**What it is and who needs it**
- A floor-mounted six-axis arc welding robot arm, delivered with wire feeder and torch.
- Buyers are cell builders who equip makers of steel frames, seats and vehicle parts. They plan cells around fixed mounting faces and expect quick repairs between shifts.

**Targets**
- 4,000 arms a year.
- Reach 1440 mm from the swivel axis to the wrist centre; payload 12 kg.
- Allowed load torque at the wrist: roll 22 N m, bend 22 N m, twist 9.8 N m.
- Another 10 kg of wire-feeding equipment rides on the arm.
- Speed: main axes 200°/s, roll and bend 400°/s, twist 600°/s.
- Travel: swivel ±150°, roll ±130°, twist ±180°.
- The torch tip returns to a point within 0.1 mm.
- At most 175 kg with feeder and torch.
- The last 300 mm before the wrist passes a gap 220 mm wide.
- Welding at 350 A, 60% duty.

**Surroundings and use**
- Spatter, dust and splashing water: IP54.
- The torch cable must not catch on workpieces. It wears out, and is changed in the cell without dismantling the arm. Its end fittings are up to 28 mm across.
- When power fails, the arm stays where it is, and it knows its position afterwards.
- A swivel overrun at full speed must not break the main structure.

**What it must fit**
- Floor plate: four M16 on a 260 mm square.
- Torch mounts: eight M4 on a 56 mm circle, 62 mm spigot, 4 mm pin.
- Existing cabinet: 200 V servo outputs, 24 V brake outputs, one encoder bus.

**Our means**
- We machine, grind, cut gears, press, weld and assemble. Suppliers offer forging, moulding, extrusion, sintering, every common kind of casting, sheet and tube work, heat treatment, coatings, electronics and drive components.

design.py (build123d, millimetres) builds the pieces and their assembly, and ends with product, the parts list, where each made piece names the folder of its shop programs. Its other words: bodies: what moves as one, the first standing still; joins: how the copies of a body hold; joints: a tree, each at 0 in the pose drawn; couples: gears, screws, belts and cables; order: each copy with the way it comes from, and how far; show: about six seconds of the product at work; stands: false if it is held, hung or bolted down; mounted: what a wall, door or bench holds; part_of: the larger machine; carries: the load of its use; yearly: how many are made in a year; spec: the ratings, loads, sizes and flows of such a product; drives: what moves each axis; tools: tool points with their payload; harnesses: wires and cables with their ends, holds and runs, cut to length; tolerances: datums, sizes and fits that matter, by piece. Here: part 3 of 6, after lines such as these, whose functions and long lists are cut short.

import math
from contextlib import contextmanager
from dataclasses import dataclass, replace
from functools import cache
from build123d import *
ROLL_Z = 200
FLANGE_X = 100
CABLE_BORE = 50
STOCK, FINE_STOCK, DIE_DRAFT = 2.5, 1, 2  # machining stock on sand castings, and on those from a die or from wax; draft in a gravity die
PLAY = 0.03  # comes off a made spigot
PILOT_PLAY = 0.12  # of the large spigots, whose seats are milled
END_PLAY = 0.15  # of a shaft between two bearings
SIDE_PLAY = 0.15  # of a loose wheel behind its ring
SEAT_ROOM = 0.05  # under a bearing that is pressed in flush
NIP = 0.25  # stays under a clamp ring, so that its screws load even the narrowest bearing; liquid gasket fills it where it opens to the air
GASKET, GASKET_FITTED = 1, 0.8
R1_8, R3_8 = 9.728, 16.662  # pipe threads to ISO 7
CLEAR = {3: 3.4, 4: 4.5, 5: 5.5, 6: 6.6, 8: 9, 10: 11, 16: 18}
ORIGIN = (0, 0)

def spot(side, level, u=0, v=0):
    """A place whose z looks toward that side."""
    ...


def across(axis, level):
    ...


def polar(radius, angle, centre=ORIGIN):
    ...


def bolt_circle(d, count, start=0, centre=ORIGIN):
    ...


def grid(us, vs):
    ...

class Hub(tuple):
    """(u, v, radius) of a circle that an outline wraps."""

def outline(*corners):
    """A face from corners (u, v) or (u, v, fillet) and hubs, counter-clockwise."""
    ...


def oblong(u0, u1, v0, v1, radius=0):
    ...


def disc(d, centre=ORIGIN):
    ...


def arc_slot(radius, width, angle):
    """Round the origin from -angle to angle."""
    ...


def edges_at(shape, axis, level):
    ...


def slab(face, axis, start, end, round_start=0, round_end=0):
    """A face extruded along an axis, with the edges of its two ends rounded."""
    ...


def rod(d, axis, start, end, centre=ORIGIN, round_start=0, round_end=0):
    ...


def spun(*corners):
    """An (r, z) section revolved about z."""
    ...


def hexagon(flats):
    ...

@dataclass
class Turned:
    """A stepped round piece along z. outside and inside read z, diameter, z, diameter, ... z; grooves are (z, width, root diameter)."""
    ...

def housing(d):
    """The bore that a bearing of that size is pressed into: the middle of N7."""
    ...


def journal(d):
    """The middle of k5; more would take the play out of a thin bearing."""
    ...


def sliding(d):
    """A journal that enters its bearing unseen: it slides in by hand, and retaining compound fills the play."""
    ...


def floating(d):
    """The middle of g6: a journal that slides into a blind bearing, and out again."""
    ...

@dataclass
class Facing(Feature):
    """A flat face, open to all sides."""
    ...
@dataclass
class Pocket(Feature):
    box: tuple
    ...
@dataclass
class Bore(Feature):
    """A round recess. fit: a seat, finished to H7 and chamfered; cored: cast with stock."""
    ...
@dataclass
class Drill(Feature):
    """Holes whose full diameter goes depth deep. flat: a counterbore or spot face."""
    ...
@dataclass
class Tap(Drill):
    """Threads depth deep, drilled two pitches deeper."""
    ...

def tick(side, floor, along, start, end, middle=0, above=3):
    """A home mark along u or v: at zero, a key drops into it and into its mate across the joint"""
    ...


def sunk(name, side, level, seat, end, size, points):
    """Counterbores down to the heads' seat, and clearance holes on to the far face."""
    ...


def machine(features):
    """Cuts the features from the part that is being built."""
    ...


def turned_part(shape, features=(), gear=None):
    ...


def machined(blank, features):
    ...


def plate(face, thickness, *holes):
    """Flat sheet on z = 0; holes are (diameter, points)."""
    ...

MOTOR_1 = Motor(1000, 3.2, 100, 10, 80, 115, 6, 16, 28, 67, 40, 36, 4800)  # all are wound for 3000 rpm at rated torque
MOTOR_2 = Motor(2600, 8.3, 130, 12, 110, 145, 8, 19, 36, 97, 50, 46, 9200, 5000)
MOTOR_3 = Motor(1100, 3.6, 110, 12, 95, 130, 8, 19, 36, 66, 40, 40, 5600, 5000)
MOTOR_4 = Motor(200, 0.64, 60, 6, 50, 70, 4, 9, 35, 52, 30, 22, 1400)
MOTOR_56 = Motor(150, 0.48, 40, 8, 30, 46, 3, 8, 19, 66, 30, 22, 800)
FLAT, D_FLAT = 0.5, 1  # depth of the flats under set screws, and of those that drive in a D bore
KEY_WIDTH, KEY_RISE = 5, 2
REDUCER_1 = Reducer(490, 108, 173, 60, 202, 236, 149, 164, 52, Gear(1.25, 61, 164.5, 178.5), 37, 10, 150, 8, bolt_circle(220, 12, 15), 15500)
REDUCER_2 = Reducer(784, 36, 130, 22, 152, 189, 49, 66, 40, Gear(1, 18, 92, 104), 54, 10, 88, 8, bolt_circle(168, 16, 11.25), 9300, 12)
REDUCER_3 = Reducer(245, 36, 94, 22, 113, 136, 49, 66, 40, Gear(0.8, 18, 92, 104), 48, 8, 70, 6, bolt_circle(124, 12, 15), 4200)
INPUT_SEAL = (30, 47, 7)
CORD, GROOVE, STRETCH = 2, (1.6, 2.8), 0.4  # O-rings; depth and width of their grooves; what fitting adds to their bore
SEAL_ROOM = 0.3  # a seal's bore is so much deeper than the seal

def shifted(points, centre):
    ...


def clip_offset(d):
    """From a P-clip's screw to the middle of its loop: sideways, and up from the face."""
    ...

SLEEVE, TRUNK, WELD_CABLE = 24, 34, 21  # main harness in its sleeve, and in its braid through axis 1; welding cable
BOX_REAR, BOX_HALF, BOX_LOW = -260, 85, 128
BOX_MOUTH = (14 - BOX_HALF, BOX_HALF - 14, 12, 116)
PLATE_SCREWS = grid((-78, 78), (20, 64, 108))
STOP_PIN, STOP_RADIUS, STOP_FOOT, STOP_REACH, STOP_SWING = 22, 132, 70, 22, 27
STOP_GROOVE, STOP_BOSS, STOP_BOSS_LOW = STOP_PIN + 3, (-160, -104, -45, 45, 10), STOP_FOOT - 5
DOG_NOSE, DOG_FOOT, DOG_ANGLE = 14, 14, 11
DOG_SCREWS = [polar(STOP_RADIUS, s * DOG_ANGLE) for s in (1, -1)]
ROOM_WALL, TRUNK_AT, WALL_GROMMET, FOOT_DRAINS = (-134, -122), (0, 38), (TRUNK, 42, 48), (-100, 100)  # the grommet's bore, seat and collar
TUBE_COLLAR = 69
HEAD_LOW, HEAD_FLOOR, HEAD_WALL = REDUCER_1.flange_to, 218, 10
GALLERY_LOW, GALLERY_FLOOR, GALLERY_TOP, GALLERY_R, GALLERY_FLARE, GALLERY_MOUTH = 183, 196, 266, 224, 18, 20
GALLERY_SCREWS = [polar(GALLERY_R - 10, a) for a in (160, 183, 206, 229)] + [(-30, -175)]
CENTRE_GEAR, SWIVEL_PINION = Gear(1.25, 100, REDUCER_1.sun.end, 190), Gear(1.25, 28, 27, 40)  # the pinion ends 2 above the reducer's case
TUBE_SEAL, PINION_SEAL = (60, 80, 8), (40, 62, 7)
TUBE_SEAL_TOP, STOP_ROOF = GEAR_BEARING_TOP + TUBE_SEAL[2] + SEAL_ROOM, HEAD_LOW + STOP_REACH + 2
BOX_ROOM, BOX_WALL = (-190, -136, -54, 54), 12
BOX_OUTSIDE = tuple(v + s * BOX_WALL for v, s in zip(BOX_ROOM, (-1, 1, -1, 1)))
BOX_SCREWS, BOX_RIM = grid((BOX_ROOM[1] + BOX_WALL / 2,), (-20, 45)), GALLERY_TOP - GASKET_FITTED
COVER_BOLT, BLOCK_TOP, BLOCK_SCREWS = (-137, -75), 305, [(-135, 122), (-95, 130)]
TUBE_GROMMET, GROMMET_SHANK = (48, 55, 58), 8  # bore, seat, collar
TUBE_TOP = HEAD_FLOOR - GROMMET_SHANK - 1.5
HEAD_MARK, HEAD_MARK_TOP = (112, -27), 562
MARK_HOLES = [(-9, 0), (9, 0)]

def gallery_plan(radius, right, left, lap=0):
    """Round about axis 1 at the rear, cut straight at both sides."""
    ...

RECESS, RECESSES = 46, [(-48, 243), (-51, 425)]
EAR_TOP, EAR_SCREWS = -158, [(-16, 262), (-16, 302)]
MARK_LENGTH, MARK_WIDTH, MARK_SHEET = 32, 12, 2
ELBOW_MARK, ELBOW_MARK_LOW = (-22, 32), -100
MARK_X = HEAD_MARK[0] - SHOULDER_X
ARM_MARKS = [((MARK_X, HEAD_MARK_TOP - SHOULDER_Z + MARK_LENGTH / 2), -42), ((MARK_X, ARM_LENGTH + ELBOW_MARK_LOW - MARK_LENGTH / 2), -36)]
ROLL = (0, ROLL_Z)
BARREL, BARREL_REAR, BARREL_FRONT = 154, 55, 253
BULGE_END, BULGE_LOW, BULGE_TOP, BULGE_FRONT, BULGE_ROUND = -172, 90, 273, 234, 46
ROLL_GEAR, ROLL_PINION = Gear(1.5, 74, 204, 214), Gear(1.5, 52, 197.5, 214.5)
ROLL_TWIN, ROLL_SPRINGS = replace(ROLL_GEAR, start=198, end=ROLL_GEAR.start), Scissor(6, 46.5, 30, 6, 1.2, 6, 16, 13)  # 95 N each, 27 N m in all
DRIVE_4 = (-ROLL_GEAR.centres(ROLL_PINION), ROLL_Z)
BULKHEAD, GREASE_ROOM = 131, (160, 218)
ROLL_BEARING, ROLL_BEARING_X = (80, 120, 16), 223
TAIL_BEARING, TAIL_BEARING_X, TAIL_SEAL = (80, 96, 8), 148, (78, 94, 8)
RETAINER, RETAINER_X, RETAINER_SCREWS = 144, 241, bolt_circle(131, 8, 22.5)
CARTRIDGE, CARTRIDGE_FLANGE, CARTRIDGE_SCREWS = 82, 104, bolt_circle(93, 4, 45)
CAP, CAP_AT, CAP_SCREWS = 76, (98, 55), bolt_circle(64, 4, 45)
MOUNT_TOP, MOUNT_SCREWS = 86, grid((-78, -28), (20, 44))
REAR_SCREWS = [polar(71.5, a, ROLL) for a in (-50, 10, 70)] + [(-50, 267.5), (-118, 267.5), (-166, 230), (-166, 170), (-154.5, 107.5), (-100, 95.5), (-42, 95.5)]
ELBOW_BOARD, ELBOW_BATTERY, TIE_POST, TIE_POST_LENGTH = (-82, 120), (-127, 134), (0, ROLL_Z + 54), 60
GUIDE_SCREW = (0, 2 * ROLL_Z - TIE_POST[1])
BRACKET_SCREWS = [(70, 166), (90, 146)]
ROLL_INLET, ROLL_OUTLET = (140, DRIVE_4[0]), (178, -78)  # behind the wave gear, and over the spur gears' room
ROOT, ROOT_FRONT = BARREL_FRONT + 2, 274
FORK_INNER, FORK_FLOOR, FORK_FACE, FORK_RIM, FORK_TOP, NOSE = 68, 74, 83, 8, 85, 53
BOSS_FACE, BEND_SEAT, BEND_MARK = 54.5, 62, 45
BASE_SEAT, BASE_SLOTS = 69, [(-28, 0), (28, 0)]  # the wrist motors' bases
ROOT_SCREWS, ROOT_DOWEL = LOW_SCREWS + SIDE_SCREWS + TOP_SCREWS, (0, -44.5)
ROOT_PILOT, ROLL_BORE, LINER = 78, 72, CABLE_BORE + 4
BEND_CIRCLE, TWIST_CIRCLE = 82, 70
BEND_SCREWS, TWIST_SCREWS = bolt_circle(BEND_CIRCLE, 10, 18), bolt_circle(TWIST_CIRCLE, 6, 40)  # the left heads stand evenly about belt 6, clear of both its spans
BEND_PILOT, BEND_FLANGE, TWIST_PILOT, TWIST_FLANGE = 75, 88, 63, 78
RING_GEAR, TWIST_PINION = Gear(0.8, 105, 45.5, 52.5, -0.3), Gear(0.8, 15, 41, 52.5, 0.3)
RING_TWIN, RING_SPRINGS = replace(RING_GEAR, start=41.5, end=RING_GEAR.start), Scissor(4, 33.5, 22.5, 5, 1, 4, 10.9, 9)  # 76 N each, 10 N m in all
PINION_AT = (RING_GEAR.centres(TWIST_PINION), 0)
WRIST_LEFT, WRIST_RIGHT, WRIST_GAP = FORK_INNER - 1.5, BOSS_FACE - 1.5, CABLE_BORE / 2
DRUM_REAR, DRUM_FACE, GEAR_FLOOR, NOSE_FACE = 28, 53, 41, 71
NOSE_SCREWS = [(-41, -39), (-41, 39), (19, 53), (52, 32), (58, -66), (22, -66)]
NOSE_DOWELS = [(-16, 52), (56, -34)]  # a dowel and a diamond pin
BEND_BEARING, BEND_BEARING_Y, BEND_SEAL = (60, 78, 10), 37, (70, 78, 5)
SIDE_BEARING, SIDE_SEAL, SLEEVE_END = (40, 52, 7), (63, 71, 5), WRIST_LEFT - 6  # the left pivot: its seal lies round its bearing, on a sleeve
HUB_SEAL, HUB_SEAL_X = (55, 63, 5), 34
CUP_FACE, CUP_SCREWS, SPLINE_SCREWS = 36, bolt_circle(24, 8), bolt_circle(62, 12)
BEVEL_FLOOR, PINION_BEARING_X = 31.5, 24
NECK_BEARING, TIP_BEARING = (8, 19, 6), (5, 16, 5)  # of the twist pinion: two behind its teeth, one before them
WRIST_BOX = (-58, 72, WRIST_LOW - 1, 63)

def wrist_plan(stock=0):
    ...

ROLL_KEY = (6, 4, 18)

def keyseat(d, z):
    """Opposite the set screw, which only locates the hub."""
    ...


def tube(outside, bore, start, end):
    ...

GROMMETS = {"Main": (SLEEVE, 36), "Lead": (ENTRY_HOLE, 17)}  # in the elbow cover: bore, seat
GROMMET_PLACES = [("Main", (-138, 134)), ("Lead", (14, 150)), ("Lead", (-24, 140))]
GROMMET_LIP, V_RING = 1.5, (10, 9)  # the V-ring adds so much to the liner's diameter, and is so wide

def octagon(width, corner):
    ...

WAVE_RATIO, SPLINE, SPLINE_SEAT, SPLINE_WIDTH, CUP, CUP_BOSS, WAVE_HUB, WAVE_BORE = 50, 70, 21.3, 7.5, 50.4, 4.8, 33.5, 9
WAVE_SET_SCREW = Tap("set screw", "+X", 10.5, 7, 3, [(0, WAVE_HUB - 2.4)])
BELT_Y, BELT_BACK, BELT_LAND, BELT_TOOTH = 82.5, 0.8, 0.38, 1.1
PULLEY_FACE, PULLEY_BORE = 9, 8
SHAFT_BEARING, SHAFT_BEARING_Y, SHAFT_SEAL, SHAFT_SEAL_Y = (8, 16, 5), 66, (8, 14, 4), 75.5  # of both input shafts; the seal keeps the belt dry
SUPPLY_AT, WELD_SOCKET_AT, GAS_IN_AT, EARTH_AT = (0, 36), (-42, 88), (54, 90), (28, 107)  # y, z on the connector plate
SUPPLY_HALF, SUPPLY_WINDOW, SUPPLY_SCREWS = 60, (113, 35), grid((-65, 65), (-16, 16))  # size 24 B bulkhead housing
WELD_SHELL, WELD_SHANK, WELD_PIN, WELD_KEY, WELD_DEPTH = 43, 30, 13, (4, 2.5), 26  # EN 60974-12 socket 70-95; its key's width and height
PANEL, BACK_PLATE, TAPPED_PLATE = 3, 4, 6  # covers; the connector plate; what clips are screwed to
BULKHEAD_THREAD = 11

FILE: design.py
@cache
def make_supply_plug():
    a = SUPPLY_HALF
    with BuildPart() as plug:
        add(slab(oblong(-a, a, -21.5, 21.5, 9), "Z", 28, 104, 0, 8))
        add(slab(oblong(4.5 - a, a - 4.5, -17, 17, 2), "Z", 14, 28))
        add(slab(hexagon(42), "Z", 96, 114))
        add(rod(38, "Z", 114, 126, ORIGIN, 0, 4))
        add([slab(oblong(-11, 11, 14, 50, 5), "X", s * a, s * (a + 3.5)) for s in (1, -1)])  # locking levers
    return plug.part


def weld_key(play=0):
    return oblong(-WELD_KEY[0] / 2 - play, WELD_KEY[0] / 2 + play, 0, WELD_SHANK / 2 + WELD_KEY[1] + play)


@cache
def make_welding_socket():
    """Its insulating shell goes through the plate, keyed against the twist of the plug."""
    with BuildPart() as socket:
        revolve(Turned((-WELD_DEPTH, 20, -16, WELD_SHANK, 0, WELD_SHELL, 6, WELD_SHELL - 7, 22), lead=1).section(), Axis.Z)
        add(slab(weld_key(), "Z", 0.5 - BACK_PLATE, 0))
        add([rod(WELD_PIN, "Z", -8, 22), slab(oblong(-2.5, 2.5, 0, WELD_PIN / 2 + 2.5), "Z", 12, 22)], mode=Mode.SUBTRACT)
    return socket.part


@cache
def make_welding_nut():
    with BuildPart() as nut:
        add([rod(WELD_SHELL, "Z", 0, 3), slab(hexagon(WELD_SHANK + 6), "Z", 3, 10)])
        Hole(WELD_SHANK / 2)
    return nut.part


@cache
def make_bulkhead(thread, body, length):
    """A round socket or coupling that is screwed into a panel, whose outer face is z = 0."""
    with BuildPart() as socket:
        revolve(Turned((-BULKHEAD_THREAD, thread, 0, body, length)).section(), Axis.Z)
        add(slab(hexagon(thread + 5), "Z", 0, 5))
        Hole(thread / 5)
    return socket.part


# ---------------------------------------------------------------- wire feeder, in the elbow's frame
BRACKET = 4
FEEDER_LOW, FEEDER_X = MOUNT_TOP + BRACKET, (-205, -62)
FEEDER_MIDDLE = sum(FEEDER_X) / 2
FEEDER_TAPS = Tap("foot", "-Z", FEEDER_LOW, 14, 6, grid((-190, -112), (0, 36)))
LUG_AT, OUTLET_END, FEEDER_PORTS = (-28, 172), 14, [(-226, -30, 134), (-226, 32, 134)]  # the wire comes in between the two ports
LUG_TAP = Tap("welding cable", "-Y", -12, 14, 8, [LUG_AT])
OUTLET_FACE, POWER_PIN, POWER_PIN_END = -10, 16, -38  # the torch cable's pin, which a screw clamps in the outlet
PIN_CLAMP = Tap("pin clamp", "+Z", 216, 10, 6, [(LUG_AT[0], 0)])


@cache
def make_feeder_foot():
    """Insulating foot, with the gas valve and the control socket at its rear."""
    with BuildPart() as foot:
        add(slab(oblong(-200, -90, -12, 46, 5), "Z", FEEDER_LOW, 138))
        add(slab(oblong(-240, -198, -42, 46, 4), "Z", FEEDER_LOW, 122, 0, 3))
        add([rod(14, "Z", 122, z, (x, y)) for x, y, z in FEEDER_PORTS])
        machine([FEEDER_TAPS])
    return foot.part


@cache
def make_feeder_frame():
    x0, x1 = FEEDER_X
    with BuildPart() as frame:
        add(slab(oblong(x0, x1, 138, 250, 12), "Y", -20, -8))
        add(slab(oblong(x0, x1, -20, 34, 6), "Z", 138, 158, 0, 4))
        for x, inward in ((x0 + 7, 1), (x1 - 7, -1)):
            add(slab(oblong(x - 7, x + 7, -10, 18, 3), "Z", 150, 222))  # wire guide
            add(rod(6, "Z", 220, 252, (x, 6)))
            add(Pos(x, 6) * spun((0, 246), (7, 246), (9, 282, 3), (0, 282)))  # pressure knob
            roll = FEEDER_MIDDLE - inward * 30
            add(slab(outline(Hub((roll, 219, 13)), Hub((FEEDER_MIDDLE - inward * 9, 238, 8))), "Y", 9, 17))  # pressure arm
            for z in (ROLL_Z - 19, ROLL_Z + 19):
                add(spot("+Y", -9, roll, z) * spun((0, 0), (18, 0), (18, 6), (15, 6), (15, 17), (6, 17), (6, 30, 2), (0, 30)))
        add(rod(22, "Y", -9, 12, (FEEDER_MIDDLE, 172), 0, 2))
    return frame.part


@cache
def make_feeder_motor():
    with BuildPart() as motor:
        add(rod(104, "Y", -20, -48, (FEEDER_MIDDLE, 192), 0, 6))
        add(slab(oblong(FEEDER_MIDDLE - 38, FEEDER_MIDDLE + 38, 163, 221, 8), "Y", -44, -56, 0, 3))
    return motor.part


@cache
def make_feeder_inlet():
    """Quick coupling for the wire's conduit."""
    return turned_part(Turned((0, 14, 6, 20, 24, 16, 30), (0, 3, 12, 11, 30)))


@cache
def make_feeder_outlet():
    with BuildPart() as outlet:
        add(slab(outline((FEEDER_X[1], 184), (-40, 184), (-40, 160, 5), (-16, 160, 5), (-16, 184), (OUTLET_FACE, 184), (OUTLET_FACE, PIN_CLAMP.level), (FEEDER_X[1], PIN_CLAMP.level)), "Y", -12, 14))
        add(rod(POWER_PIN, "X", POWER_PIN_END - 1, OUTLET_FACE, ROLL), mode=Mode.SUBTRACT)
        machine([LUG_TAP, PIN_CLAMP])
    return outlet.part


@cache
def make_power_pin():
    return turned_part(Turned((POWER_PIN_END, POWER_PIN - 0.1, OUTLET_FACE, 24, OUTLET_END), lead=1))


# ---------------------------------------------------------------- torch, along z from the wrist centre; -y is the side that the neck bends to
# Feeder and torch are bought; their ways for wire and gas aren't drawn
CLAMP_X, TORCH_SHANK, NECK_FROM, NECK_BEND, NECK_RADIUS, NECK_ANGLE, NECK = (177, 222), 32, 345, 358, 70, 31, 17
TORCH_REAR, PLUG_FACE, PLUG_THREAD = 112.5, 128, (18, 14)  # the torch cable's plug
NECK_END = Pos(0, -NECK_RADIUS, NECK_BEND) * Rot(NECK_ANGLE, 0, 0) * Pos(0, NECK_RADIUS, 38)


@cache
def make_torch_body():
    a, b = CLAMP_X
    with BuildPart() as torch:
        revolve(Turned((PLUG_FACE, 33, 150, 41, a - 0.5, TORCH_SHANK, b + 0.5, 44, b + 6, 50, 276, 40, 280, 45, 287, 34, 296, 38, 304, 28, 315, 36, NECK_FROM), lead=1.5).section(), Axis.Z)
        add(slab(oblong(-12, 12, 238, 268, 4), "Y", 0, 30, 0, 3))
        add([rod(22, "X", 0, 28, (12, 258), 0, 2), rod(22, "X", 0, 26, (4, 328), 0, 2)])
        add(slab(oblong(-9, 9, 322, NECK_FROM - 2, 3), "Y", 0, -29, 0, 2))  # lug of the neck's clamp
        for d, z in ((33, 136), (41, 156), (45, 279), (38, 295.5)):  # hose clamps of the boot and the bellows
            add([rod(d + 1.6, "Z", z, z + 9), rod(7, "X", -8, 8, (d / 2 + 3, z + 4.5), 1, 1)])
        add([rod(NECK, "Z", NECK_FROM - 20, NECK_FROM), rod(PLUG_THREAD[0], "Z", PLUG_FACE, PLUG_FACE + PLUG_THREAD[1] + 3)], mode=Mode.SUBTRACT)
    return torch.part


@cache
def make_torch_plug():
    with BuildPart() as plug:
        revolve(Turned((TORCH_REAR, 28, PLUG_FACE, PLUG_THREAD[0], PLUG_FACE + PLUG_THREAD[1]), lead=1).section(), Axis.Z)
        add([slab(oblong(-10, 10, *sorted((s * 12, s * 15))), "Z", PLUG_FACE - 9, PLUG_FACE) for s in (1, -1)], mode=Mode.SUBTRACT)  # spanner flats
    return plug.part


@cache
def make_torch_strap():
    """Carries the welding current past the shock sensor."""
    with BuildPart() as strap:
        add(slab(outline((14, 258), (22, 252), (40, 292, 14), (12, 330), (2, 324), (24, 291, 8)), "X", 14, 25, 2, 2))
        add(make_torch_body(), mode=Mode.SUBTRACT)
    return strap.part.solids().sort_by(SortBy.VOLUME)[-1]


@cache
def make_torch_neck():
    with BuildPart() as neck:
        add(rod(NECK, "Z", NECK_FROM - 20, NECK_BEND))
        revolve(Pos(0, 0, NECK_BEND) * disc(NECK), Axis((0, -NECK_RADIUS, NECK_BEND), (1, 0, 0)), NECK_ANGLE)
        add(NECK_END * rod(NECK, "Z", -38, 0))
    return neck.part


@cache
def make_tip_holder():
    return turned_part(Turned((0, 19, 16, 14, 50, 8, 90, 5, 98), (0, 1.4, 98)), [Drill("spanner hole", "+X", 9.5, 2.5, 7, [(0, 8)], flat=True)])


@cache
def make_nozzle():
    with BuildPart() as nozzle:
        add(spun((7, 16), (10.5, 16), (10.5, 40), (11, 41), (11, 52), (10, 53), (10, 88), (8.5, 96), (7, 96), (8.5, 86), (8.5, 50), (7, 50)))
    return nozzle.part


# ---------------------------------------------------------------- axes 1 to 3: input gears and cable tube
def keyway(m):
    """Width, reach from the axis, start and end along z."""
    return KEY_WIDTH, m.shaft / 2 + KEY_RISE + 0.3, m.reach - 26, m.reach - 4


def input_gear_shape(reducer):
    g, m = reducer.sun, MOTOR_2
    return Turned((10, INPUT_SEAL[0], 42, math.floor(g.tip - 4.5 * g.module), g.start, g.tip, g.end), (10, m.shaft, m.reach, CLEAR[6], g.end))


INPUT_GEARS = {
    1: (Turned((3, PINION_SEAL[0], 14, 30, SWIVEL_PINION.start, SWIVEL_PINION.tip, SWIVEL_PINION.end), (3, MOTOR_1.shaft, MOTOR_1.reach, CLEAR[6], 34, 12, SWIVEL_PINION.end)), SWIVEL_PINION, keyway(MOTOR_1)),
    2: (input_gear_shape(REDUCER_2), REDUCER_2.sun, keyway(MOTOR_2)),
    3: (input_gear_shape(REDUCER_3), REDUCER_3.sun, keyway(MOTOR_3)),
}


def keyed_gear(shape, teeth, slot):
    width, reach, start, end = slot
    with BuildPart() as gear:
        revolve(shape.section(), Axis.Z)
        add(teeth.gaps(), mode=Mode.SUBTRACT)
        add(slab(oblong(0, reach, -width / 2, width / 2), "Z", start, end), mode=Mode.SUBTRACT)
    return gear.part


@cache
def make_input_gear_1():
    return keyed_gear(*INPUT_GEARS[1])


@cache
def make_input_gear_2():
    return keyed_gear(*INPUT_GEARS[2])


@cache
def make_input_gear_3():
    return keyed_gear(*INPUT_GEARS[3])


CABLE_TUBE = Turned((REDUCER_1.face - 3, TUBE_COLLAR, REDUCER_1.face, journal(TUBE_SEAL[0]), TUBE_TOP), (REDUCER_1.face - 3, TUBE_GROMMET[1], TUBE_TOP - 3, CABLE_BORE + 1, TUBE_TOP), lead=0.8)


@cache
def make_cable_tube():
    return turned_part(CABLE_TUBE)


STOP_BAR = Turned((STOP_FOOT, STOP_PIN - PLAY, HEAD_LOW + STOP_REACH), lead=1)
DOG_SEAT = STOP_ROOF + 8.5
DOG_CUTS = sunk("screw", "-Z", STOP_ROOF, DOG_SEAT, STOP_ROOF + DOG_FOOT, 8, DOG_SCREWS)


def dog_plan(stock=0):
    return arc_slot(STOP_RADIUS, STOP_GROOVE - 1.2 + 2 * stock, DOG_ANGLE)


def dog_blank(stock=0):
    with BuildPart() as dog:
        add(slab(dog_plan(stock), "Z", STOP_ROOF, STOP_ROOF + DOG_FOOT + stock))
        with BuildSketch(across("X", STOP_RADIUS)) as section:
            add(outline((-DOG_NOSE, STOP_ROOF + 1), (-DOG_NOSE, STOP_ROOF), (-DOG_NOSE / 2, STOP_ROOF, 2), (-DOG_NOSE / 2, HEAD_LOW, 1),
                        (DOG_NOSE / 2, HEAD_LOW, 1), (DOG_NOSE / 2, STOP_ROOF, 2), (DOG_NOSE, STOP_ROOF), (DOG_NOSE, STOP_ROOF + 1)))
        nose = extrude(section.sketch, STOP_GROOVE, both=True, mode=Mode.PRIVATE)
        add(nose & slab(dog_plan(), "Z", HEAD_LOW, STOP_ROOF + 1))
    return dog.part


@cache
def make_stop_pin():
    return turned_part(STOP_BAR)


@cache
def make_stop_dog():
    """Its foot is let into the head, which takes the blow on the seat's end."""
    return machined(dog_blank(), DOG_CUTS)


CORE_PLUG = Turned((0, RECESS + 0.08, 5), lead=0.8)


@cache
def make_core_plug():
    return turned_part(CORE_PLUG)


# ---------------------------------------------------------------- axis 4; z is the elbow's x
ROLL_KEY_Z, ROLL_CIRCLIP = (ROLL_GEAR.start + ROLL_BEARING_X) / 2, (76.5, 8.6, 7.4, 2.5)
ROLL_GROOVE = ROLL_TWIN.start - SIDE_PLAY - ROLL_CIRCLIP[-1]
# Stepped, so that what is pressed on passes over the tail's seal track and journal untouched.
ROLL_SHAFT = Turned((133, TAIL_SEAL[0], TAIL_BEARING_X - 1, sliding(TAIL_BEARING[0]), ROLL_GROOVE + 1, journal(ROLL_BEARING[0]), ROLL_BEARING_X + ROLL_BEARING[2], 91, RETAINER_X, 100, ROOT, ROOT_PILOT - PLAY, ROOT + 3),
                    (133, ROLL_BORE, ROOT + 3), ((ROLL_GROOVE, 2.65, ROLL_CIRCLIP[0]),), lead=0.8)
ROLL_SHAFT_CUTS = [Tap("forearm screws", "+Z", ROOT, 11.2, 5, ROOT_SCREWS), Drill("dowel", "+Z", ROOT, 5, 4, [ROOT_DOWEL], reamed=True),
                   Pocket("keyseat", "+X", ROLL_BEARING[0] / 2 - 2, (-3, 3, ROLL_KEY_Z - 9, ROLL_KEY_Z + 9), 2.99, 2.5)]
ROLL_WHEEL = Turned((ROLL_GEAR.start, ROLL_GEAR.tip, ROLL_GEAR.end, 92, ROLL_BEARING_X), (ROLL_GEAR.start, journal(ROLL_BEARING[0]) - 0.03, ROLL_BEARING_X))
ROLL_TWIN_WHEEL = Turned((ROLL_TWIN.start, ROLL_TWIN.tip, ROLL_TWIN.end), (ROLL_TWIN.start, journal(ROLL_BEARING[0]) + PLAY, ROLL_TWIN.end))
ROLL_WHEEL_CUTS = [ROLL_SPRINGS.pockets("-Z", ROLL_GEAR.start), ROLL_SPRINGS.pin_seat(ROLL_GEAR)]
ROLL_TWIN_CUTS = [ROLL_SPRINGS.pockets("+Z", ROLL_TWIN.end), ROLL_SPRINGS.pin_hole(ROLL_TWIN)]
ROLL_KEYWAY = (ROLL_KEY[0], ROLL_BEARING[0] / 2 + 2.2, ROLL_GEAR.start, ROLL_BEARING_X)
ROLL_SEAL = (100, 115, 9)
RETAINER_RING = Turned((RETAINER_X - 2, ROLL_BEARING[1] - PILOT_PLAY, RETAINER_X + NIP, RETAINER, BARREL_FRONT), (RETAINER_X - 2, 108, BARREL_FRONT - ROLL_SEAL[2] - SEAL_ROOM, ROLL_SEAL[1], BARREL_FRONT))
RETAINER_CUTS = sunk("screw", "+Z", BARREL_FRONT, BARREL_FRONT - 6, RETAINER_X, 5, RETAINER_SCREWS)
# The flexspline's hub and the pinion clamp one crossed roller bearing between them: 3.4 kN at the peak torque, of the 10.6 that it bears.
CUP_X, PINION_BEARING, PINION_BEARING_START, PINION_JOINT = 172, (40, 65, 10), 180, 182.5
PINION_SHOULDER, PINION_RELIEF, PINION_WAY, CARTRIDGE_END, CLAMP_RING_END = 47, 57.5, 4, 191, 196.5
PINION_BEARING_END, CLAMP_RING_SEAT, CLAMP_RING_SCREWS = PINION_BEARING_START + PINION_BEARING[2], CLAMP_RING_END - 3, bolt_circle(73, 8, 22.5)
CUP_HUB_END = PINION_JOINT - 0.2  # short of the pinion, so that the screws clamp even the narrowest bearing
CUP_HUB = Turned((CUP_X - 3, 16, CUP_X, PINION_SHOULDER, PINION_BEARING_START, journal(PINION_BEARING[0]), CUP_HUB_END), (CUP_X - 3, PINION_WAY, CUP_HUB_END))
CUP_HUB_CUTS = [Drill("flexspline screws", "-Z", CUP_X, PINION_JOINT - CUP_X + 0.3, CLEAR[5], CUP_SCREWS)]

ROLL_PINION_SHAFT = Turned((PINION_JOINT, journal(PINION_BEARING[0]), PINION_BEARING_END, PINION_SHOULDER, ROLL_PINION.start, ROLL_PINION.tip, ROLL_PINION.end), (PINION_JOINT, PINION_WAY, ROLL_PINION.end))
ROLL_PINION_CUTS = [Tap("flexspline screws", "-Z", PINION_JOINT, 11, 5, CUP_SCREWS)]
CLAMP_RING = Turned((PINION_BEARING_END, PINION_BEARING[1] - PILOT_PLAY, CARTRIDGE_END + NIP, CARTRIDGE - 1, CLAMP_RING_END), (PINION_BEARING_END, PINION_RELIEF, CLAMP_RING_END), lead=0.3)
CLAMP_RING_CUTS = sunk("screw", "+Z", CLAMP_RING_END, CLAMP_RING_SEAT, CARTRIDGE_END, 3, CLAMP_RING_SCREWS)
CARTRIDGE_X, MOTOR_4_X, CARTRIDGE_RING_X = BULKHEAD - 6, 113, BULKHEAD + 2
# Grease comes by a groove round the cartridge to the motor's side of the wave gear, and leaves by the bearing and the pinion's bore.
CARTRIDGE_BODY = Turned((CARTRIDGE_X, CARTRIDGE_FLANGE, BULKHEAD, CARTRIDGE - PLAY, GREASE_ROOM[0], CARTRIDGE - 2, CARTRIDGE_END),
                        (CARTRIDGE_X, SPLINE, CUP_X - SPLINE_SEAT, 53, CUP_X, PINION_RELIEF, PINION_BEARING_START, PINION_BEARING[1], CARTRIDGE_END),
                        ((CARTRIDGE_RING_X, 3, CARTRIDGE - 2 * GROOVE[0]), (ROLL_INLET[0] - 2, 4, CARTRIDGE - 4)))
CARTRIDGE_CUTS = [Drill("flange screws", "-Z", CARTRIDGE_X, 6.5, CLEAR[4], CARTRIDGE_SCREWS), Tap("circular spline", "-Z", CUP_X - SPLINE_SEAT, 9.3, 3, SPLINE_SCREWS),
                  Tap("clamp ring", "+Z", CARTRIDGE_END, 8.5, 3, CLAMP_RING_SCREWS), Drill("grease hole", "+Y", CARTRIDGE / 2, 7, CLEAR[3], [(0, ROLL_INLET[0])])]
MOTOR_ADAPTER = Turned((MOTOR_4_X, CARTRIDGE_FLANGE, CARTRIDGE_X, SPLINE - PLAY, CARTRIDGE_X + 7), (MOTOR_4_X, MOTOR_4.spigot, MOTOR_4_X + 3, 22, MOTOR_4_X + 10.3, 14, CARTRIDGE_X + 7),
                       ((CARTRIDGE_X + 2, 3, SPLINE - 2 * GROOVE[0]),))
ADAPTER_CUTS = [Drill("flange screws", "-Z", MOTOR_4_X, 12.5, CLEAR[4], CARTRIDGE_SCREWS), Tap("motor screws", "-Z", MOTOR_4_X, 8, 4, MOTOR_4.holes)]


@cache
def make_roll_shaft():
    return turned_part(ROLL_SHAFT, ROLL_SHAFT_CUTS)


@cache
def make_roll_gear():
    return machined(keyed_gear(ROLL_WHEEL, ROLL_GEAR, ROLL_KEYWAY), ROLL_WHEEL_CUTS)


@cache
def make_roll_twin_gear():
    return turned_part(ROLL_TWIN_WHEEL, ROLL_TWIN_CUTS, ROLL_TWIN)


def spring(s):
    return tube(s.outer, s.outer - 2 * s.wire, 0, s.fitted)


@cache
def make_roll_spring():
    return spring(ROLL_SPRINGS)


@cache
def make_roll_retainer():
    return turned_part(RETAINER_RING, RETAINER_CUTS)


@cache
def make_roll_pinion():
    return turned_part(ROLL_PINION_SHAFT, ROLL_PINION_CUTS, ROLL_PINION)


@cache
def make_flexspline_hub():
    return turned_part(CUP_HUB, CUP_HUB_CUTS)


@cache
def make_pinion_retainer():
    return turned_part(CLAMP_RING, CLAMP_RING_CUTS)


@cache
def make_roll_cartridge():
    return turned_part(CARTRIDGE_BODY, CARTRIDGE_CUTS)


@cache
def make_motor_adapter():
    return turned_part(MOTOR_ADAPTER, ADAPTER_CUTS)


LINER_X, BUSH_X, BUSH_HOLE = (BARREL_REAR - 15, ROOT_FRONT), (241, 247), (0, (LINER + ROLL_BORE) / 4)
HARNESS_BUSH = Turned((BUSH_X[0], ROLL_BORE + 1.2, BUSH_X[1]), (BUSH_X[0], LINER - 1.2, BUSH_X[1]), lead=2)  # squeezed 12% between shaft and liner, it seals the forearm
HARNESS_BUSH_CUTS = [Drill("harness way", "+Z", BUSH_X[1], 6.5, 6.6, [BUSH_HOLE])]
BUSH_SLIT = 0.6  # the finished harness is laid in through it, and the squeeze shuts it


@cache
def make_harness_bush():
    with BuildPart() as bush:
        add(turned_part(HARNESS_BUSH, HARNESS_BUSH_CUTS))
        add(slab(oblong(-BUSH_SLIT / 2, BUSH_SLIT / 2, BUSH_HOLE[1], ROLL_BORE), "Z", *BUSH_X), mode=Mode.SUBTRACT)
    return bush.part


# The wrist harness crosses axis 4 as a coil round the liner, in a fixed drum; inside the shaft it lies still between two bushes.
GUIDE_X, GUIDE_BORE, GUIDE_WALL, GUIDE_DRAFT, GUIDE_FLANGE = (65, BULKHEAD - STOCK), 89, 2, 1.2, 122
GUIDE_NOTCH = 12
COIL_X, COIL_RADIUS, COIL_TURNS = (71, 105), 36, 4


def guide_cone(d):
    (rim, foot), r = GUIDE_X, d / 2
    return spun((0, rim), (r, rim), (r + GUIDE_DRAFT, foot), (0, foot))


def guide_scallop():
    """Clears the flanges of drive 4."""
    r = CARTRIDGE_FLANGE / 2 + 1
    return Pos(DRIVE_4[0], 0) * spun((0, MOTOR_4_X - 1), (r, MOTOR_4_X - 1), (r + GUIDE_DRAFT, GUIDE_X[1]), (0, GUIDE_X[1]))


def guide_notch():
    """The harness comes in here."""
    rim = GUIDE_X[0]
    return slab(outline((-34, rim), (32, rim), (28, rim + GUIDE_NOTCH, 4), (-30, rim + GUIDE_NOTCH, 4)), "Y", 0, GUIDE_BORE)


@cache
def make_coil_guide():
    foot = GUIDE_X[1]
    with BuildPart() as guide:
        add([guide_cone(GUIDE_BORE + 2 * GUIDE_WALL), rod(GUIDE_FLANGE, "Z", foot - GUIDE_WALL, foot)])
        fillet([e for e in edges_at(guide.part, "Z", foot - GUIDE_WALL) if e.radius < GUIDE_FLANGE / 2 - 1], 1)
        add([guide_cone(GUIDE_BORE), guide_scallop(), guide_notch()], mode=Mode.SUBTRACT)
        with Locations(*((y, z - ROLL_Z, foot) for y, z in (TIE_POST, GUIDE_SCREW))):
            Hole(CLEAR[5] / 2)
    return guide.part


@cache
def make_bore_liner():
    return tube(LINER, CABLE_BORE, *LINER_X)


TUBE_LINER_Z = (CABLE_TUBE.inside[0] + GROMMET_SHANK, CABLE_TUBE.inside[2])


@cache
def make_tube_liner():
    """Lies between the lower grommet and the lip of the cable tube, and keeps the harness off the steel."""
    return tube(LINER, CABLE_BORE, *TUBE_LINER_Z)


# ---------------------------------------------------------------- axis 5; z runs from the wrist centre out to the right
# This trunnion slides into its bearing, and the pivot shim keeps the ring against its shoulder.
# That of axis 6 is a light press fit, some 0.5 kN: its flange screws draw it in. Jacking threads lift both out again.
SPLINE_Y, TRUNNION_TOP, CAP_TOP = CUP_FACE + SPLINE_SEAT, BEND_SEAT + 5, 69
BEND_TRUNNION = Turned((BEND_BEARING_Y, floating(BEND_BEARING[0]), 47, 65, 47.7, BEND_SEAL[0], BOSS_FACE, BEND_PILOT - PLAY, BEND_SEAT, BEND_FLANGE, TRUNNION_TOP), (BEND_BEARING_Y, 53, SPLINE_Y, SPLINE, TRUNNION_TOP))
BEND_TRUNNION_CUTS = [Drill("flange screws", "+Z", TRUNNION_TOP, 5.3, CLEAR[3], BEND_SCREWS), Tap("circular spline", "+Z", SPLINE_Y, 5.2, 3, SPLINE_SCREWS),
                      Tap("jacking threads", "+Z", TRUNNION_TOP, 6.2, 3, bolt_circle(BEND_CIRCLE, 2))]
CAP_LOW, SEAL_LIP = SPLINE_Y + SPLINE_WIDTH, SHAFT_SEAL_Y + 1


def input_bore(play):
    """Seats of an input shaft's bearing and seal, and a lip that backs the seal against the grease gun."""
    return SHAFT_BEARING_Y, housing(SHAFT_BEARING[1]), SHAFT_BEARING_Y + SHAFT_BEARING[2] + play, SHAFT_SEAL[1], SHAFT_SEAL_Y, SHAFT_SEAL[0] + 2, SEAL_LIP


INPUT_CAP = Turned((CAP_LOW, SPLINE - PLAY, CAP_TOP, 54, SEAL_LIP), (CAP_LOW, 52, *input_bore(END_PLAY)), lead=0.3)
BEND_PORTS = [polar(21, a) for a in (-75, 75)]  # grease in, air out
INPUT_CAP_CUTS = [Drill("screws", "+Z", CAP_TOP, 4.5, CLEAR[3], SPLINE_SCREWS), Tap("grease ports", "+Z", SEAL_LIP, 9, 6, BEND_PORTS)]
SHAFT_END = BELT_Y + PULLEY_FACE / 2


def flat(d, z):
    return Pocket("flat", "+X", d / 2 - FLAT, (-7, 7, z - 2.5, z + 2.5), 2.2, 1)


def d_flat(start, end):
    return Pocket("driving flat", "+X", PULLEY_BORE / 2 - D_FLAT, (-8, 8, start, end), 3.3, 1.5)


WAVE_BACK = CUP_FACE + 2 * SPLINE_SEAT + SPLINE_WIDTH - 0.3  # the wave generator is turned over, its hub in the cup
WAVE_KEY_Y = WAVE_BACK - (SPLINE_SEAT + WAVE_HUB) / 2
WAVE_SHAFT = Turned((CUP_FACE - 3, floating(5), CUP_FACE + 2, 8, 48, 12, WAVE_BACK - WAVE_HUB, WAVE_BORE - 0.01, SHAFT_BEARING_Y, journal(PULLEY_BORE), SHAFT_END), lead=0.3)
WAVE_SHAFT_CUTS = [flat(WAVE_BORE, WAVE_BACK - WAVE_SET_SCREW.points[0][1]), flat(PULLEY_BORE, BELT_Y), keyseat(WAVE_BORE, WAVE_KEY_Y), keyseat(PULLEY_BORE, BELT_Y)]


@cache
def make_bend_trunnion():
    return turned_part(BEND_TRUNNION, BEND_TRUNNION_CUTS)


@cache
def make_input_cap():
    return turned_part(INPUT_CAP, INPUT_CAP_CUTS)


@cache
def make_wave_shaft():
    return turned_part(WAVE_SHAFT, WAVE_SHAFT_CUTS)


MOTOR_BASE, MOTOR_BASE_THICKNESS, SLOT_TRAVEL = (-35, 35, -20.5, 20.5, 5), 4, 3
MOTOR_BASE_SEAT = Bore("motor spigot", "+Z", MOTOR_BASE_THICKNESS, -0.5, MOTOR_56.spigot, fit=True, cored=True, through=True)


def motor_base_blank():
    with BuildSketch() as face:
        add(oblong(*MOTOR_BASE))
        with Locations(*BASE_SLOTS):
            SlotCenterToCenter(SLOT_TRAVEL, CLEAR[4], mode=Mode.SUBTRACT)
    return plate(face.sketch, MOTOR_BASE_THICKNESS, (CLEAR[3], MOTOR_56.holes), (MOTOR_56.spigot - 2, [ORIGIN]))


@cache
def make_motor_base():
    return machined(motor_base_blank(), [MOTOR_BASE_SEAT])


# ---------------------------------------------------------------- axis 6: trunnion and input shaft run out to the left, the rest toward the flange
PIVOT_SHIM = (40.1, 44, 0.5)  # chosen to set the two pivot bearings against each other by 0.02
SLEEVE_BORE, TRUNNION_SHOULDER = SIDE_SEAL[0] - 4, WRIST_LEFT + PIVOT_SHIM[2]
TWIST_TRUNNION = Turned((WRIST_LEFT - SIDE_BEARING[2], journal(SIDE_BEARING[0]), TRUNNION_SHOULDER, SLEEVE_BORE + 0.04, FORK_FLOOR, TWIST_FLANGE, SEAL_LIP),
                        (WRIST_LEFT - SIDE_BEARING[2], 34, *input_bore(0)), lead=0.3)
SEAL_SLEEVE = Turned((SLEEVE_END, TWIST_PILOT - PLAY, FORK_FLOOR), (SLEEVE_END, SLEEVE_BORE, FORK_FLOOR), lead=0.4)  # the side seal's track, and the trunnion's pilot in the fork
TWIST_TRUNNION_CUTS = [Drill("flange screws", "+Z", SEAL_LIP, 3, CLEAR[3], TWIST_SCREWS), Tap("jacking threads", "+Z", SEAL_LIP, 3.7, 3, bolt_circle(TWIST_CIRCLE, 3))]
BEVEL_SHAFT = Turned((BEVEL_FLOOR - 4, floating(4), BEVEL_FLOOR + END_PLAY, 5.5, BEVEL_FLOOR + 2, journal(PULLEY_BORE), SHAFT_END), lead=0.3)
BEVEL_SHAFT_CUTS = [d_flat(BEVEL_FLOOR, SHAFT_BEARING_Y - 0.5), d_flat(SEAL_LIP, SHAFT_END + 2)]
PINION_SHAFT = Turned((8, journal(NECK_BEARING[0]), PINION_BEARING_X + 2 * NECK_BEARING[2], 10, TWIST_PINION.start, TWIST_PINION.tip, TWIST_PINION.end, 7.5, DRUM_FACE, sliding(TIP_BEARING[0]), DRUM_FACE + TIP_BEARING[2]), lead=0.3)
PINION_SHAFT_CUTS = [d_flat(6, PINION_BEARING_X - 0.5)]
FLANGE_BEARING, FLANGE_BEARING_X, HUB_JOINT, HUB_SCREWS = (70, 86, 8), 62, 66, bolt_circle(63, 8)
HUB_SCREW_SEAT, HUB_RING = 52, (53.8, 2.3, 1.5)
RING_HUB = Turned((HUB_SEAL_X - 0.5, HUB_SEAL[0], RING_GEAR.start, RING_GEAR.tip, RING_GEAR.end, 74, FLANGE_BEARING_X, journal(FLANGE_BEARING[0]), HUB_JOINT - NIP), (HUB_SEAL_X - 0.5, CABLE_BORE, HUB_JOINT - NIP),
                  ((RING_TWIN.start - SIDE_PLAY - HUB_RING[2], 1.6, HUB_RING[0]),), lead=0.3)
RING_HUB_CUTS = [*sunk("screw", "-Z", RING_GEAR.start, HUB_SCREW_SEAT, HUB_JOINT, 3, HUB_SCREWS), RING_SPRINGS.pockets("-Z", RING_GEAR.start), RING_SPRINGS.pin_seat(RING_GEAR)]
RING_TWIN_WHEEL = Turned((RING_TWIN.start, RING_TWIN.tip, RING_TWIN.end), (RING_TWIN.start, HUB_SEAL[0] + PLAY, RING_TWIN.end), lead=0.3)
RING_TWIN_CUTS = [RING_SPRINGS.pockets("+Z", RING_TWIN.end), RING_SPRINGS.pin_hole(RING_TWIN)]
FLANGE, FLANGE_SPIGOT, FLANGE_SEAL, FLANGE_SCREWS, FLANGE_PIN = 100, 62, (75, 85, 6), bolt_circle(56, 8, 22.5), (0, 28)
TOOL_FLANGE = Turned((HUB_JOINT, journal(FLANGE_BEARING[0]), FLANGE_BEARING_X + FLANGE_BEARING[2], FLANGE_SEAL[0], 85, FLANGE, 93, FLANGE_SPIGOT, FLANGE_X), (HUB_JOINT, CABLE_BORE, FLANGE_X), lead=0.4)
FLANGE_CUTS = [Tap("tool screws", "+Z", FLANGE_X, 10, 4, FLANGE_SCREWS), Drill("pin hole", "+Z", FLANGE_X, 6, 4, [FLANGE_PIN], reamed=True), Tap("hub screws", "-Z", HUB_JOINT, 7, 3, HUB_SCREWS),
               tick("+Z", 84.5, "v", FLANGE / 2 - 2, FLANGE / 2 + 3, above=8.5)]
SEAL_RING_TOP, SEAL_RING_SCREWS = 83, bolt_circle(95, 8, 22.5)
SEAL_RING = Turned((NOSE_FACE - 1, FLANGE_BEARING[1] - PLAY, NOSE_FACE + NIP, 104, SEAL_RING_TOP), (NOSE_FACE - 1, 81, SEAL_RING_TOP - FLANGE_SEAL[2] - SEAL_ROOM, FLANGE_SEAL[1], SEAL_RING_TOP))
SEAL_RING_CUTS = [*sunk("screw", "+Z", SEAL_RING_TOP, 77, NOSE_FACE, 3, SEAL_RING_SCREWS), tick("+Z", SEAL_RING_TOP - 5, "v", FLANGE / 2 - 2, FLANGE / 2 + 5, above=5)]
HUB_WAY = 75.5
NOSE_CUTS = [Facing("front", "+X", NOSE_FACE, WRIST_BOX), Facing("back", "-X", DRUM_FACE, WRIST_BOX),
             Bore("flange bearing", "+X", NOSE_FACE, FLANGE_BEARING_X, FLANGE_BEARING[1], fit=True, cored=True),
             Bore("bearing relief", "+X", FLANGE_BEARING_X, FLANGE_BEARING_X - 1, 81),
             Bore("hub way", "+X", FLANGE_BEARING_X - 1, DRUM_FACE - 0.5, HUB_WAY, cored=True, through=True),
             Tap("seal ring", "+X", NOSE_FACE, 7, 3, SEAL_RING_SCREWS),
             *sunk("screw", "+X", NOSE_FACE, 65, DRUM_FACE, 4, NOSE_SCREWS),
             Bore("pinion bearing", "-X", DRUM_FACE, DRUM_FACE + TIP_BEARING[2] + SEAT_ROOM, housing(TIP_BEARING[1]), PINION_AT, fit=True),
             Bore("pinion relief", "-X", DRUM_FACE + TIP_BEARING[2], DRUM_FACE + TIP_BEARING[2] + 0.6, 12, PINION_AT),
             Drill("dowels", "-X", DRUM_FACE, 5.5, 4, NOSE_DOWELS, reamed=True)]


@cache
def make_twist_trunnion():
    return turned_part(TWIST_TRUNNION, TWIST_TRUNNION_CUTS)


@cache
def make_seal_sleeve():
    return turned_part(SEAL_SLEEVE)


@cache
def make_bevel_shaft():
    return turned_part(BEVEL_SHAFT, BEVEL_SHAFT_CUTS)


@cache
def make_twist_pinion():
    return turned_part(PINION_SHAFT, PINION_SHAFT_CUTS, TWIST_PINION)


@cache
def make_ring_gear():
    return turned_part(RING_HUB, RING_HUB_CUTS, RING_GEAR)


@cache
def make_ring_twin_gear():
    return turned_part(RING_TWIN_WHEEL, RING_TWIN_CUTS, RING_TWIN)


@cache
def make_ring_spring():
    return spring(RING_SPRINGS)


@cache
def make_flange():
    return turned_part(TOOL_FLANGE, FLANGE_CUTS)


@cache
def make_seal_ring():
    return turned_part(SEAL_RING, SEAL_RING_CUTS)


@cache
def nose_casting():
    back, step, front = DRUM_FACE - FINE_STOCK, FLANGE_BEARING_X + FINE_STOCK, NOSE_FACE + FINE_STOCK
    with BuildPart() as nose:
        with BuildSketch(across("X", back)) as plan:
            add(wrist_plan())
        extrude(plan.sketch, front - back, taper=DIE_DRAFT)
        for d, floor in ((FLANGE_BEARING[1], step), (HUB_WAY, back)):
            with BuildSketch(across("X", front)) as core:
                Circle(d / 2 - FINE_STOCK)
            extrude(core.sketch, floor - front, taper=DIE_DRAFT, mode=Mode.SUBTRACT)
        fillet(edges_at(nose.part, "X", step), 1.5)
    return nose.part


@cache
def make_wrist_nose():
    return machined(nose_casting(), NOSE_CUTS)


# ---------------------------------------------------------------- torch mount, in the torch's frame
ADAPTER, ADAPTER_FACE, TORCH_BAR, CLAMP_HALF = 94, 112, (-16, 16, -35, -23, 1.5), 23
# The bar laps a lug of the adapter, and is screwed to it as to the saddle, on a dowel and a diamond pin each
LAP, LAP_SEAT = 28, -44
LAP_SCREWS, LAP_DOWELS = grid((0,), (ADAPTER_FACE + 7, ADAPTER_FACE + LAP - 7)), grid((-11, 11), (ADAPTER_FACE + LAP / 2,))
BAR_SCREWS, BAR_DOWELS = grid((0,), (CLAMP_X[0] + 11, CLAMP_X[1] - 11)), grid((-10, 10), (sum(CLAMP_X) / 2,))
BAR_SIDE_SCREWS = [(sum(TORCH_BAR[2:4]) / 2, z) for _, z in BAR_SCREWS]
CLAMP_SCREWS = grid((-21, 21), (CLAMP_X[0] + 9, CLAMP_X[1] - 9))
TORCH_ADAPTER = Turned((FLANGE_X - 4, ADAPTER, ADAPTER_FACE + LAP), (FLANGE_X - 4, FLANGE_SPIGOT + PLAY, FLANGE_X, 38, ADAPTER_FACE + LAP), lead=0.8)
ROUND_LUG = [(-58, 58, TORCH_BAR[2], 50), (TORCH_BAR[1], 48, -58, -22), (-48, TORCH_BAR[0], -58, -22)]
TORCH_ADAPTER_CUTS = [*(Pocket("face round the lug", "+Z", ADAPTER_FACE, box, 10.5, LAP) for box in ROUND_LUG),
                      *sunk("flange screw", "+Z", ADAPTER_FACE, 107.5, FLANGE_X, 4, FLANGE_SCREWS), Drill("pin hole", "+Z", ADAPTER_FACE, 12.5, 4, [FLANGE_PIN], reamed=True),
                      *sunk("bar screw", "-Y", -ADAPTER / 2, LAP_SEAT, TORCH_BAR[2], 6, LAP_SCREWS), Drill("bar dowels", "-Y", -ADAPTER / 2, 12.5, 4, LAP_DOWELS, reamed=True)]
TORCH_BAR_CUTS = [Drill("saddle screws", "-Y", TORCH_BAR[2], 12.5, CLEAR[5], BAR_SCREWS), Drill("saddle dowels", "-Y", TORCH_BAR[2], 12.5, 4, BAR_DOWELS, reamed=True),
                  Tap("lap screws", "-Y", TORCH_BAR[2], 14, 6, LAP_SCREWS), Drill("lap dowels", "-Y", TORCH_BAR[2], 5, 4, LAP_DOWELS, reamed=True),
                  Tap("accessory screws", "+X", TORCH_BAR[1], 9.6, 6, BAR_SIDE_SCREWS)]
SADDLE_CUTS = [Tap("clamp screws", "+Y", -0.5, 11, 4, CLAMP_SCREWS), Tap("bar screws", "-Y", -CLAMP_HALF, 9, 5, BAR_SCREWS), Drill("dowels", "-Y", -CLAMP_HALF, 5, 4, BAR_DOWELS, reamed=True)]
CLAMP_CAP_CUTS = sunk("clamp screw", "+Y", CLAMP_HALF, 11, 0.5, 4, CLAMP_SCREWS)


def clamp_half(side):
    block = outline((-26, 0.5), (26, 0.5), (26, 13, 2), (15, CLAMP_HALF, 2), (-15, CLAMP_HALF, 2), (-26, 13, 2))
    return Rot(0, 0, 90 - 90 * side) * block.cut(disc(TORCH_SHANK))


@cache
def make_torch_adapter():
    return turned_part(TORCH_ADAPTER, TORCH_ADAPTER_CUTS)


@cache
def make_torch_bar():
    return machined(slab(oblong(*TORCH_BAR[:2], ADAPTER_FACE, CLAMP_X[1], TORCH_BAR[4]), "Y", *TORCH_BAR[2:4]), TORCH_BAR_CUTS)


@cache
def make_torch_saddle():
    return machined(slab(clamp_half(-1), "Z", *CLAMP_X), SADDLE_CUTS)


@cache
def make_torch_clamp():
    return machined(slab(clamp_half(1), "Z", *CLAMP_X), CLAMP_CAP_CUTS)


# ---------------------------------------------------------------- sheet pieces
# The base's harness clip hangs on a carrier, which comes out with the connector plate
CLIP_CARRIER, CLIP_CARRIER_Z, CLIP_CARRIER_FOOT, CLIP_CARRIER_SCREWS, BASE_CLIP = (-12, 36), TRUNK_AT[1] + clip_offset(TRUNK)[1], 39, [(0, 88), (24, 88)], (-150, 26)
BACK_INSIDE = BOX_REAR - GASKET_FITTED
CLIP_CARRIER_TAP = Tap("clip", "+Z", BRACKET, BRACKET, 6, [BASE_CLIP])
CONNECTOR_TAPS = [Tap("supply socket", "+Z", BACK_PLATE, BACK_PLATE, 4, shifted(SUPPLY_SCREWS, SUPPLY_AT)), Tap("earth", "+Z", BACK_PLATE, BACK_PLATE, 4, [EARTH_AT]),
                  Tap("clip carrier", "+Z", BACK_PLATE, BACK_PLATE, 5, CLIP_CARRIER_SCREWS)]
GAS_COUPLING, USER_SOCKET = (R3_8, 14, 22), (20, 23, 16)  # thread, body, length
USER_SOCKET_AT, GAS_OUT_AT = (-36, 246), (31, 240)


def back_outline():
    return oblong(-BOX_HALF, BOX_HALF, 4, BOX_LOW - 2, 8)


@cache
def make_connector_gasket():
    with BuildSketch() as frame:
        add(back_outline())
        add(oblong(*BOX_MOUTH, 4), mode=Mode.SUBTRACT)
    return plate(frame.sketch, GASKET, (CLEAR[5], PLATE_SCREWS))


@cache
def make_connector_plate():
    (w, h), (y, z) = SUPPLY_WINDOW, SUPPLY_AT
    with BuildSketch() as face:
        add(back_outline())
        add([oblong(y - w / 2, y + w / 2, z - h / 2, z + h / 2, 2), disc(WELD_SHANK + 0.4, WELD_SOCKET_AT), Pos(*WELD_SOCKET_AT) * weld_key(0.2)], mode=Mode.SUBTRACT)
    return machined(plate(face.sketch, BACK_PLATE, (CLEAR[5], PLATE_SCREWS), (17, [GAS_IN_AT])), CONNECTOR_TAPS)


@cache
def make_clip_carrier():
    """Its arm lies on z = 0, its foot stands up against the connector plate."""
    t, x, end = BRACKET, BACK_INSIDE, BASE_CLIP[0] + 10
    with BuildPart() as carrier:
        add(slab(outline((x, 0, 2 * t), (end, 0), (end, t), (x + t, t, t), (x + t, CLIP_CARRIER_FOOT), (x, CLIP_CARRIER_FOOT)), "Y", *CLIP_CARRIER))
        add([rod(CLEAR[5], "X", x, x + t, (y, z - CLIP_CARRIER_Z)) for y, z in CLIP_CARRIER_SCREWS], mode=Mode.SUBTRACT)
        machine([CLIP_CARRIER_TAP])
    return carrier.part


@cache
def make_panel_nut(thread):
    return plate(hexagon(thread + 5), 4, (thread, [ORIGIN]))


@cache
def make_tie_post():
    with BuildPart() as post:
        extrude(hexagon(8), TIE_POST_LENGTH)
        add(rod(5, "Z", -8, 0))
    return post.part


@cache
def make_gallery_cover():
    _, x, _, y = BOX_OUTSIDE
    with BuildSketch() as face:
        add(gallery_plan(GALLERY_R, 185, 149))
        add(outline((x, -150, 20), (-66, -150, 12), (-52, -125, 12), (40, -125), (40, 200), (-240, 200), (-240, 100), (-172, 100, 8), (-172, y, 8), (x, y, 10)), mode=Mode.SUBTRACT)
    return plate(face.sketch, PANEL, (CLEAR[5], GALLERY_SCREWS + BOX_SCREWS), (CLEAR[8], [COVER_BOLT]))


@cache
def make_box_gasket():
    with BuildSketch() as frame:
        add(oblong(*BOX_OUTSIDE, 10))
        add(oblong(*BOX_ROOM, 6), mode=Mode.SUBTRACT)
    return plate(frame.sketch, GASKET, (CLEAR[5], BOX_SCREWS))


def grommet_holes(more=0):
    return [(GROMMETS[name][1] + more, [where]) for name, where in GROMMET_PLACES]


def elbow_rear():
    return outline(Hub((*ROLL, BARREL / 2)), (-26, BULGE_TOP), (BULGE_END, BULGE_TOP, BULGE_ROUND), (BULGE_END, BULGE_LOW, BULGE_ROUND), (-34, BULGE_LOW, 8), (2, 122))


@cache
def make_elbow_cover():
    y, z = DRIVE_4
    with BuildSketch() as face:
        add(elbow_rear())
        add(oblong(y - 32, y + 32, z - 32, z + 32, 18), mode=Mode.SUBTRACT)
    return plate(face.sketch, PANEL, (CLEAR[4], REAR_SCREWS), (LINER + 2, [ROLL]), (USER_SOCKET[0] + 0.4, [USER_SOCKET_AT]), (17, [GAS_OUT_AT]), *grommet_holes())


@cache
def make_elbow_gasket():
    """Self-adhesive, over the whole cover; it closes round motor 4."""
    with BuildSketch() as face:
        add(elbow_rear())
        add(Pos(*DRIVE_4) * octagon(MOTOR_4.flange - 0.4, 0.34 * MOTOR_4.flange), mode=Mode.SUBTRACT)
    return plate(face.sketch, GASKET, (CLEAR[4], REAR_SCREWS), (LINER + 3, [ROLL]), (30, [USER_SOCKET_AT]), (26, [GAS_OUT_AT]), *grommet_holes(2 * GROMMET_LIP + 1))


@cache
def make_round_cap():
    return plate(disc(CAP), PANEL, (CLEAR[4], CAP_SCREWS))


HOIST_LABEL, HOIST_LABEL_AT = (-25, 25, -15, 15, 3), (115, 345)  # its outline, and its place on the head's cheek below motor 2


@cache
def make_hoist_label():
    return plate(oblong(*HOIST_LABEL), 0.5)


ELBOW_CLIP, ELBOW_CLIP_TURN, ELBOW_WELD_CLIP = (-16, 90), 80, (44, 84)
BRACKET_TAPS = [Tap("clip", "+Z", TAPPED_PLATE, TAPPED_PLATE, 6, [ELBOW_CLIP]), Tap("clip", "+Z", TAPPED_PLATE, TAPPED_PLATE, 5, [ELBOW_WELD_CLIP])]


@cache
def make_harness_bracket():
    return plate(outline(Hub((*ELBOW_CLIP, 12)), Hub((54, 84, 14)), *(Hub((*at, 11)) for at in BRACKET_SCREWS[::-1])), TAPPED_PLATE, (CLEAR[6], BRACKET_SCREWS), *((t.d, t.points) for t in BRACKET_TAPS))


def mark_blank():
    return oblong(-MARK_LENGTH / 2, MARK_LENGTH / 2, -MARK_WIDTH / 2, MARK_WIDTH / 2, 2)


@cache
def make_home_mark():
    """On the lower arm; at zero a pointer's tip stands over the notch in its end."""
    x = MARK_LENGTH / 2
    with BuildSketch() as face:
        add(mark_blank())
        add(outline((x, 1.5), (x - 3, 0), (x, -1.5), (x + 1, 0)), mode=Mode.SUBTRACT)
    return plate(face.sketch, MARK_SHEET, (CLEAR[3], MARK_HOLES))


def pointer(x, y):
    """Its tip lies at x, and ends 1 short of the mark that lies on y."""
    tip = y + MARK_SHEET + 1
    with BuildSketch() as face:
        add([mark_blank(), outline((x, tip), (x + 5, tip + 5), (x + 5, MARK_WIDTH / 2), (x - 5, MARK_WIDTH / 2, 2), (x - 5, tip + 5)), oblong(x, 1, -MARK_WIDTH / 2, MARK_WIDTH / 2)])
    return plate(face.sketch, MARK_SHEET, (CLEAR[3], MARK_HOLES))


@cache
def make_shoulder_pointer():
    return pointer(0, ARM_MARKS[0][1] - HEAD_MARK[1])

@cache
def make_elbow_pointer():
    return pointer(MARK_X - ELBOW_MARK[0], ARM_MARKS[1][1] - ELBOW_MARK[1])


GUARD_SHEET, GUARD_FRONT, GUARD_REAR, GUARD_Z, GUARD_DROP = 3, -7, -92, (246, 320), 44
RAIL_SCREWS, RAIL_CLIPS = [(-76, 262), (-76, 302)], [(-64, 185), (-76, 405)]
RAIL_TAPS = Tap("guard and clips", "+Z", TAPPED_PLATE, TAPPED_PLATE, 5, RAIL_SCREWS + RAIL_CLIPS)


@cache
def make_harness_guard():
    """In the lower arm's side view, lying on the ear; its flange goes down toward the arm."""
    t, x = GUARD_SHEET, GUARD_REAR
    with BuildPart() as guard:
        add(slab(outline((GUARD_FRONT, 0), (GUARD_FRONT, t), (x, t, 2 * t), (x, -GUARD_DROP), (x + t, -GUARD_DROP), (x + t, 0, t)), "Y", *GUARD_Z))
        with Locations(*EAR_SCREWS):
            Hole(CLEAR[6] / 2)
        with Locations(*RAIL_SCREWS):
            Hole(CLEAR[5] / 2)
    return guard.part


@cache
def make_cable_rail():
    (x0, z0), (x1, z1) = RAIL_CLIPS
    return plate(outline((x0 - 24, z0 - 10, 6), (x0 + 9, z0 - 10, 6), (x1 + 9, z1 + 10, 6), (x1 - 24, z1 + 10, 6)), TAPPED_PLATE, (RAIL_TAPS.d, RAIL_TAPS.points))


FEEDER_BRACKET = (-243, -12, -22, 66)
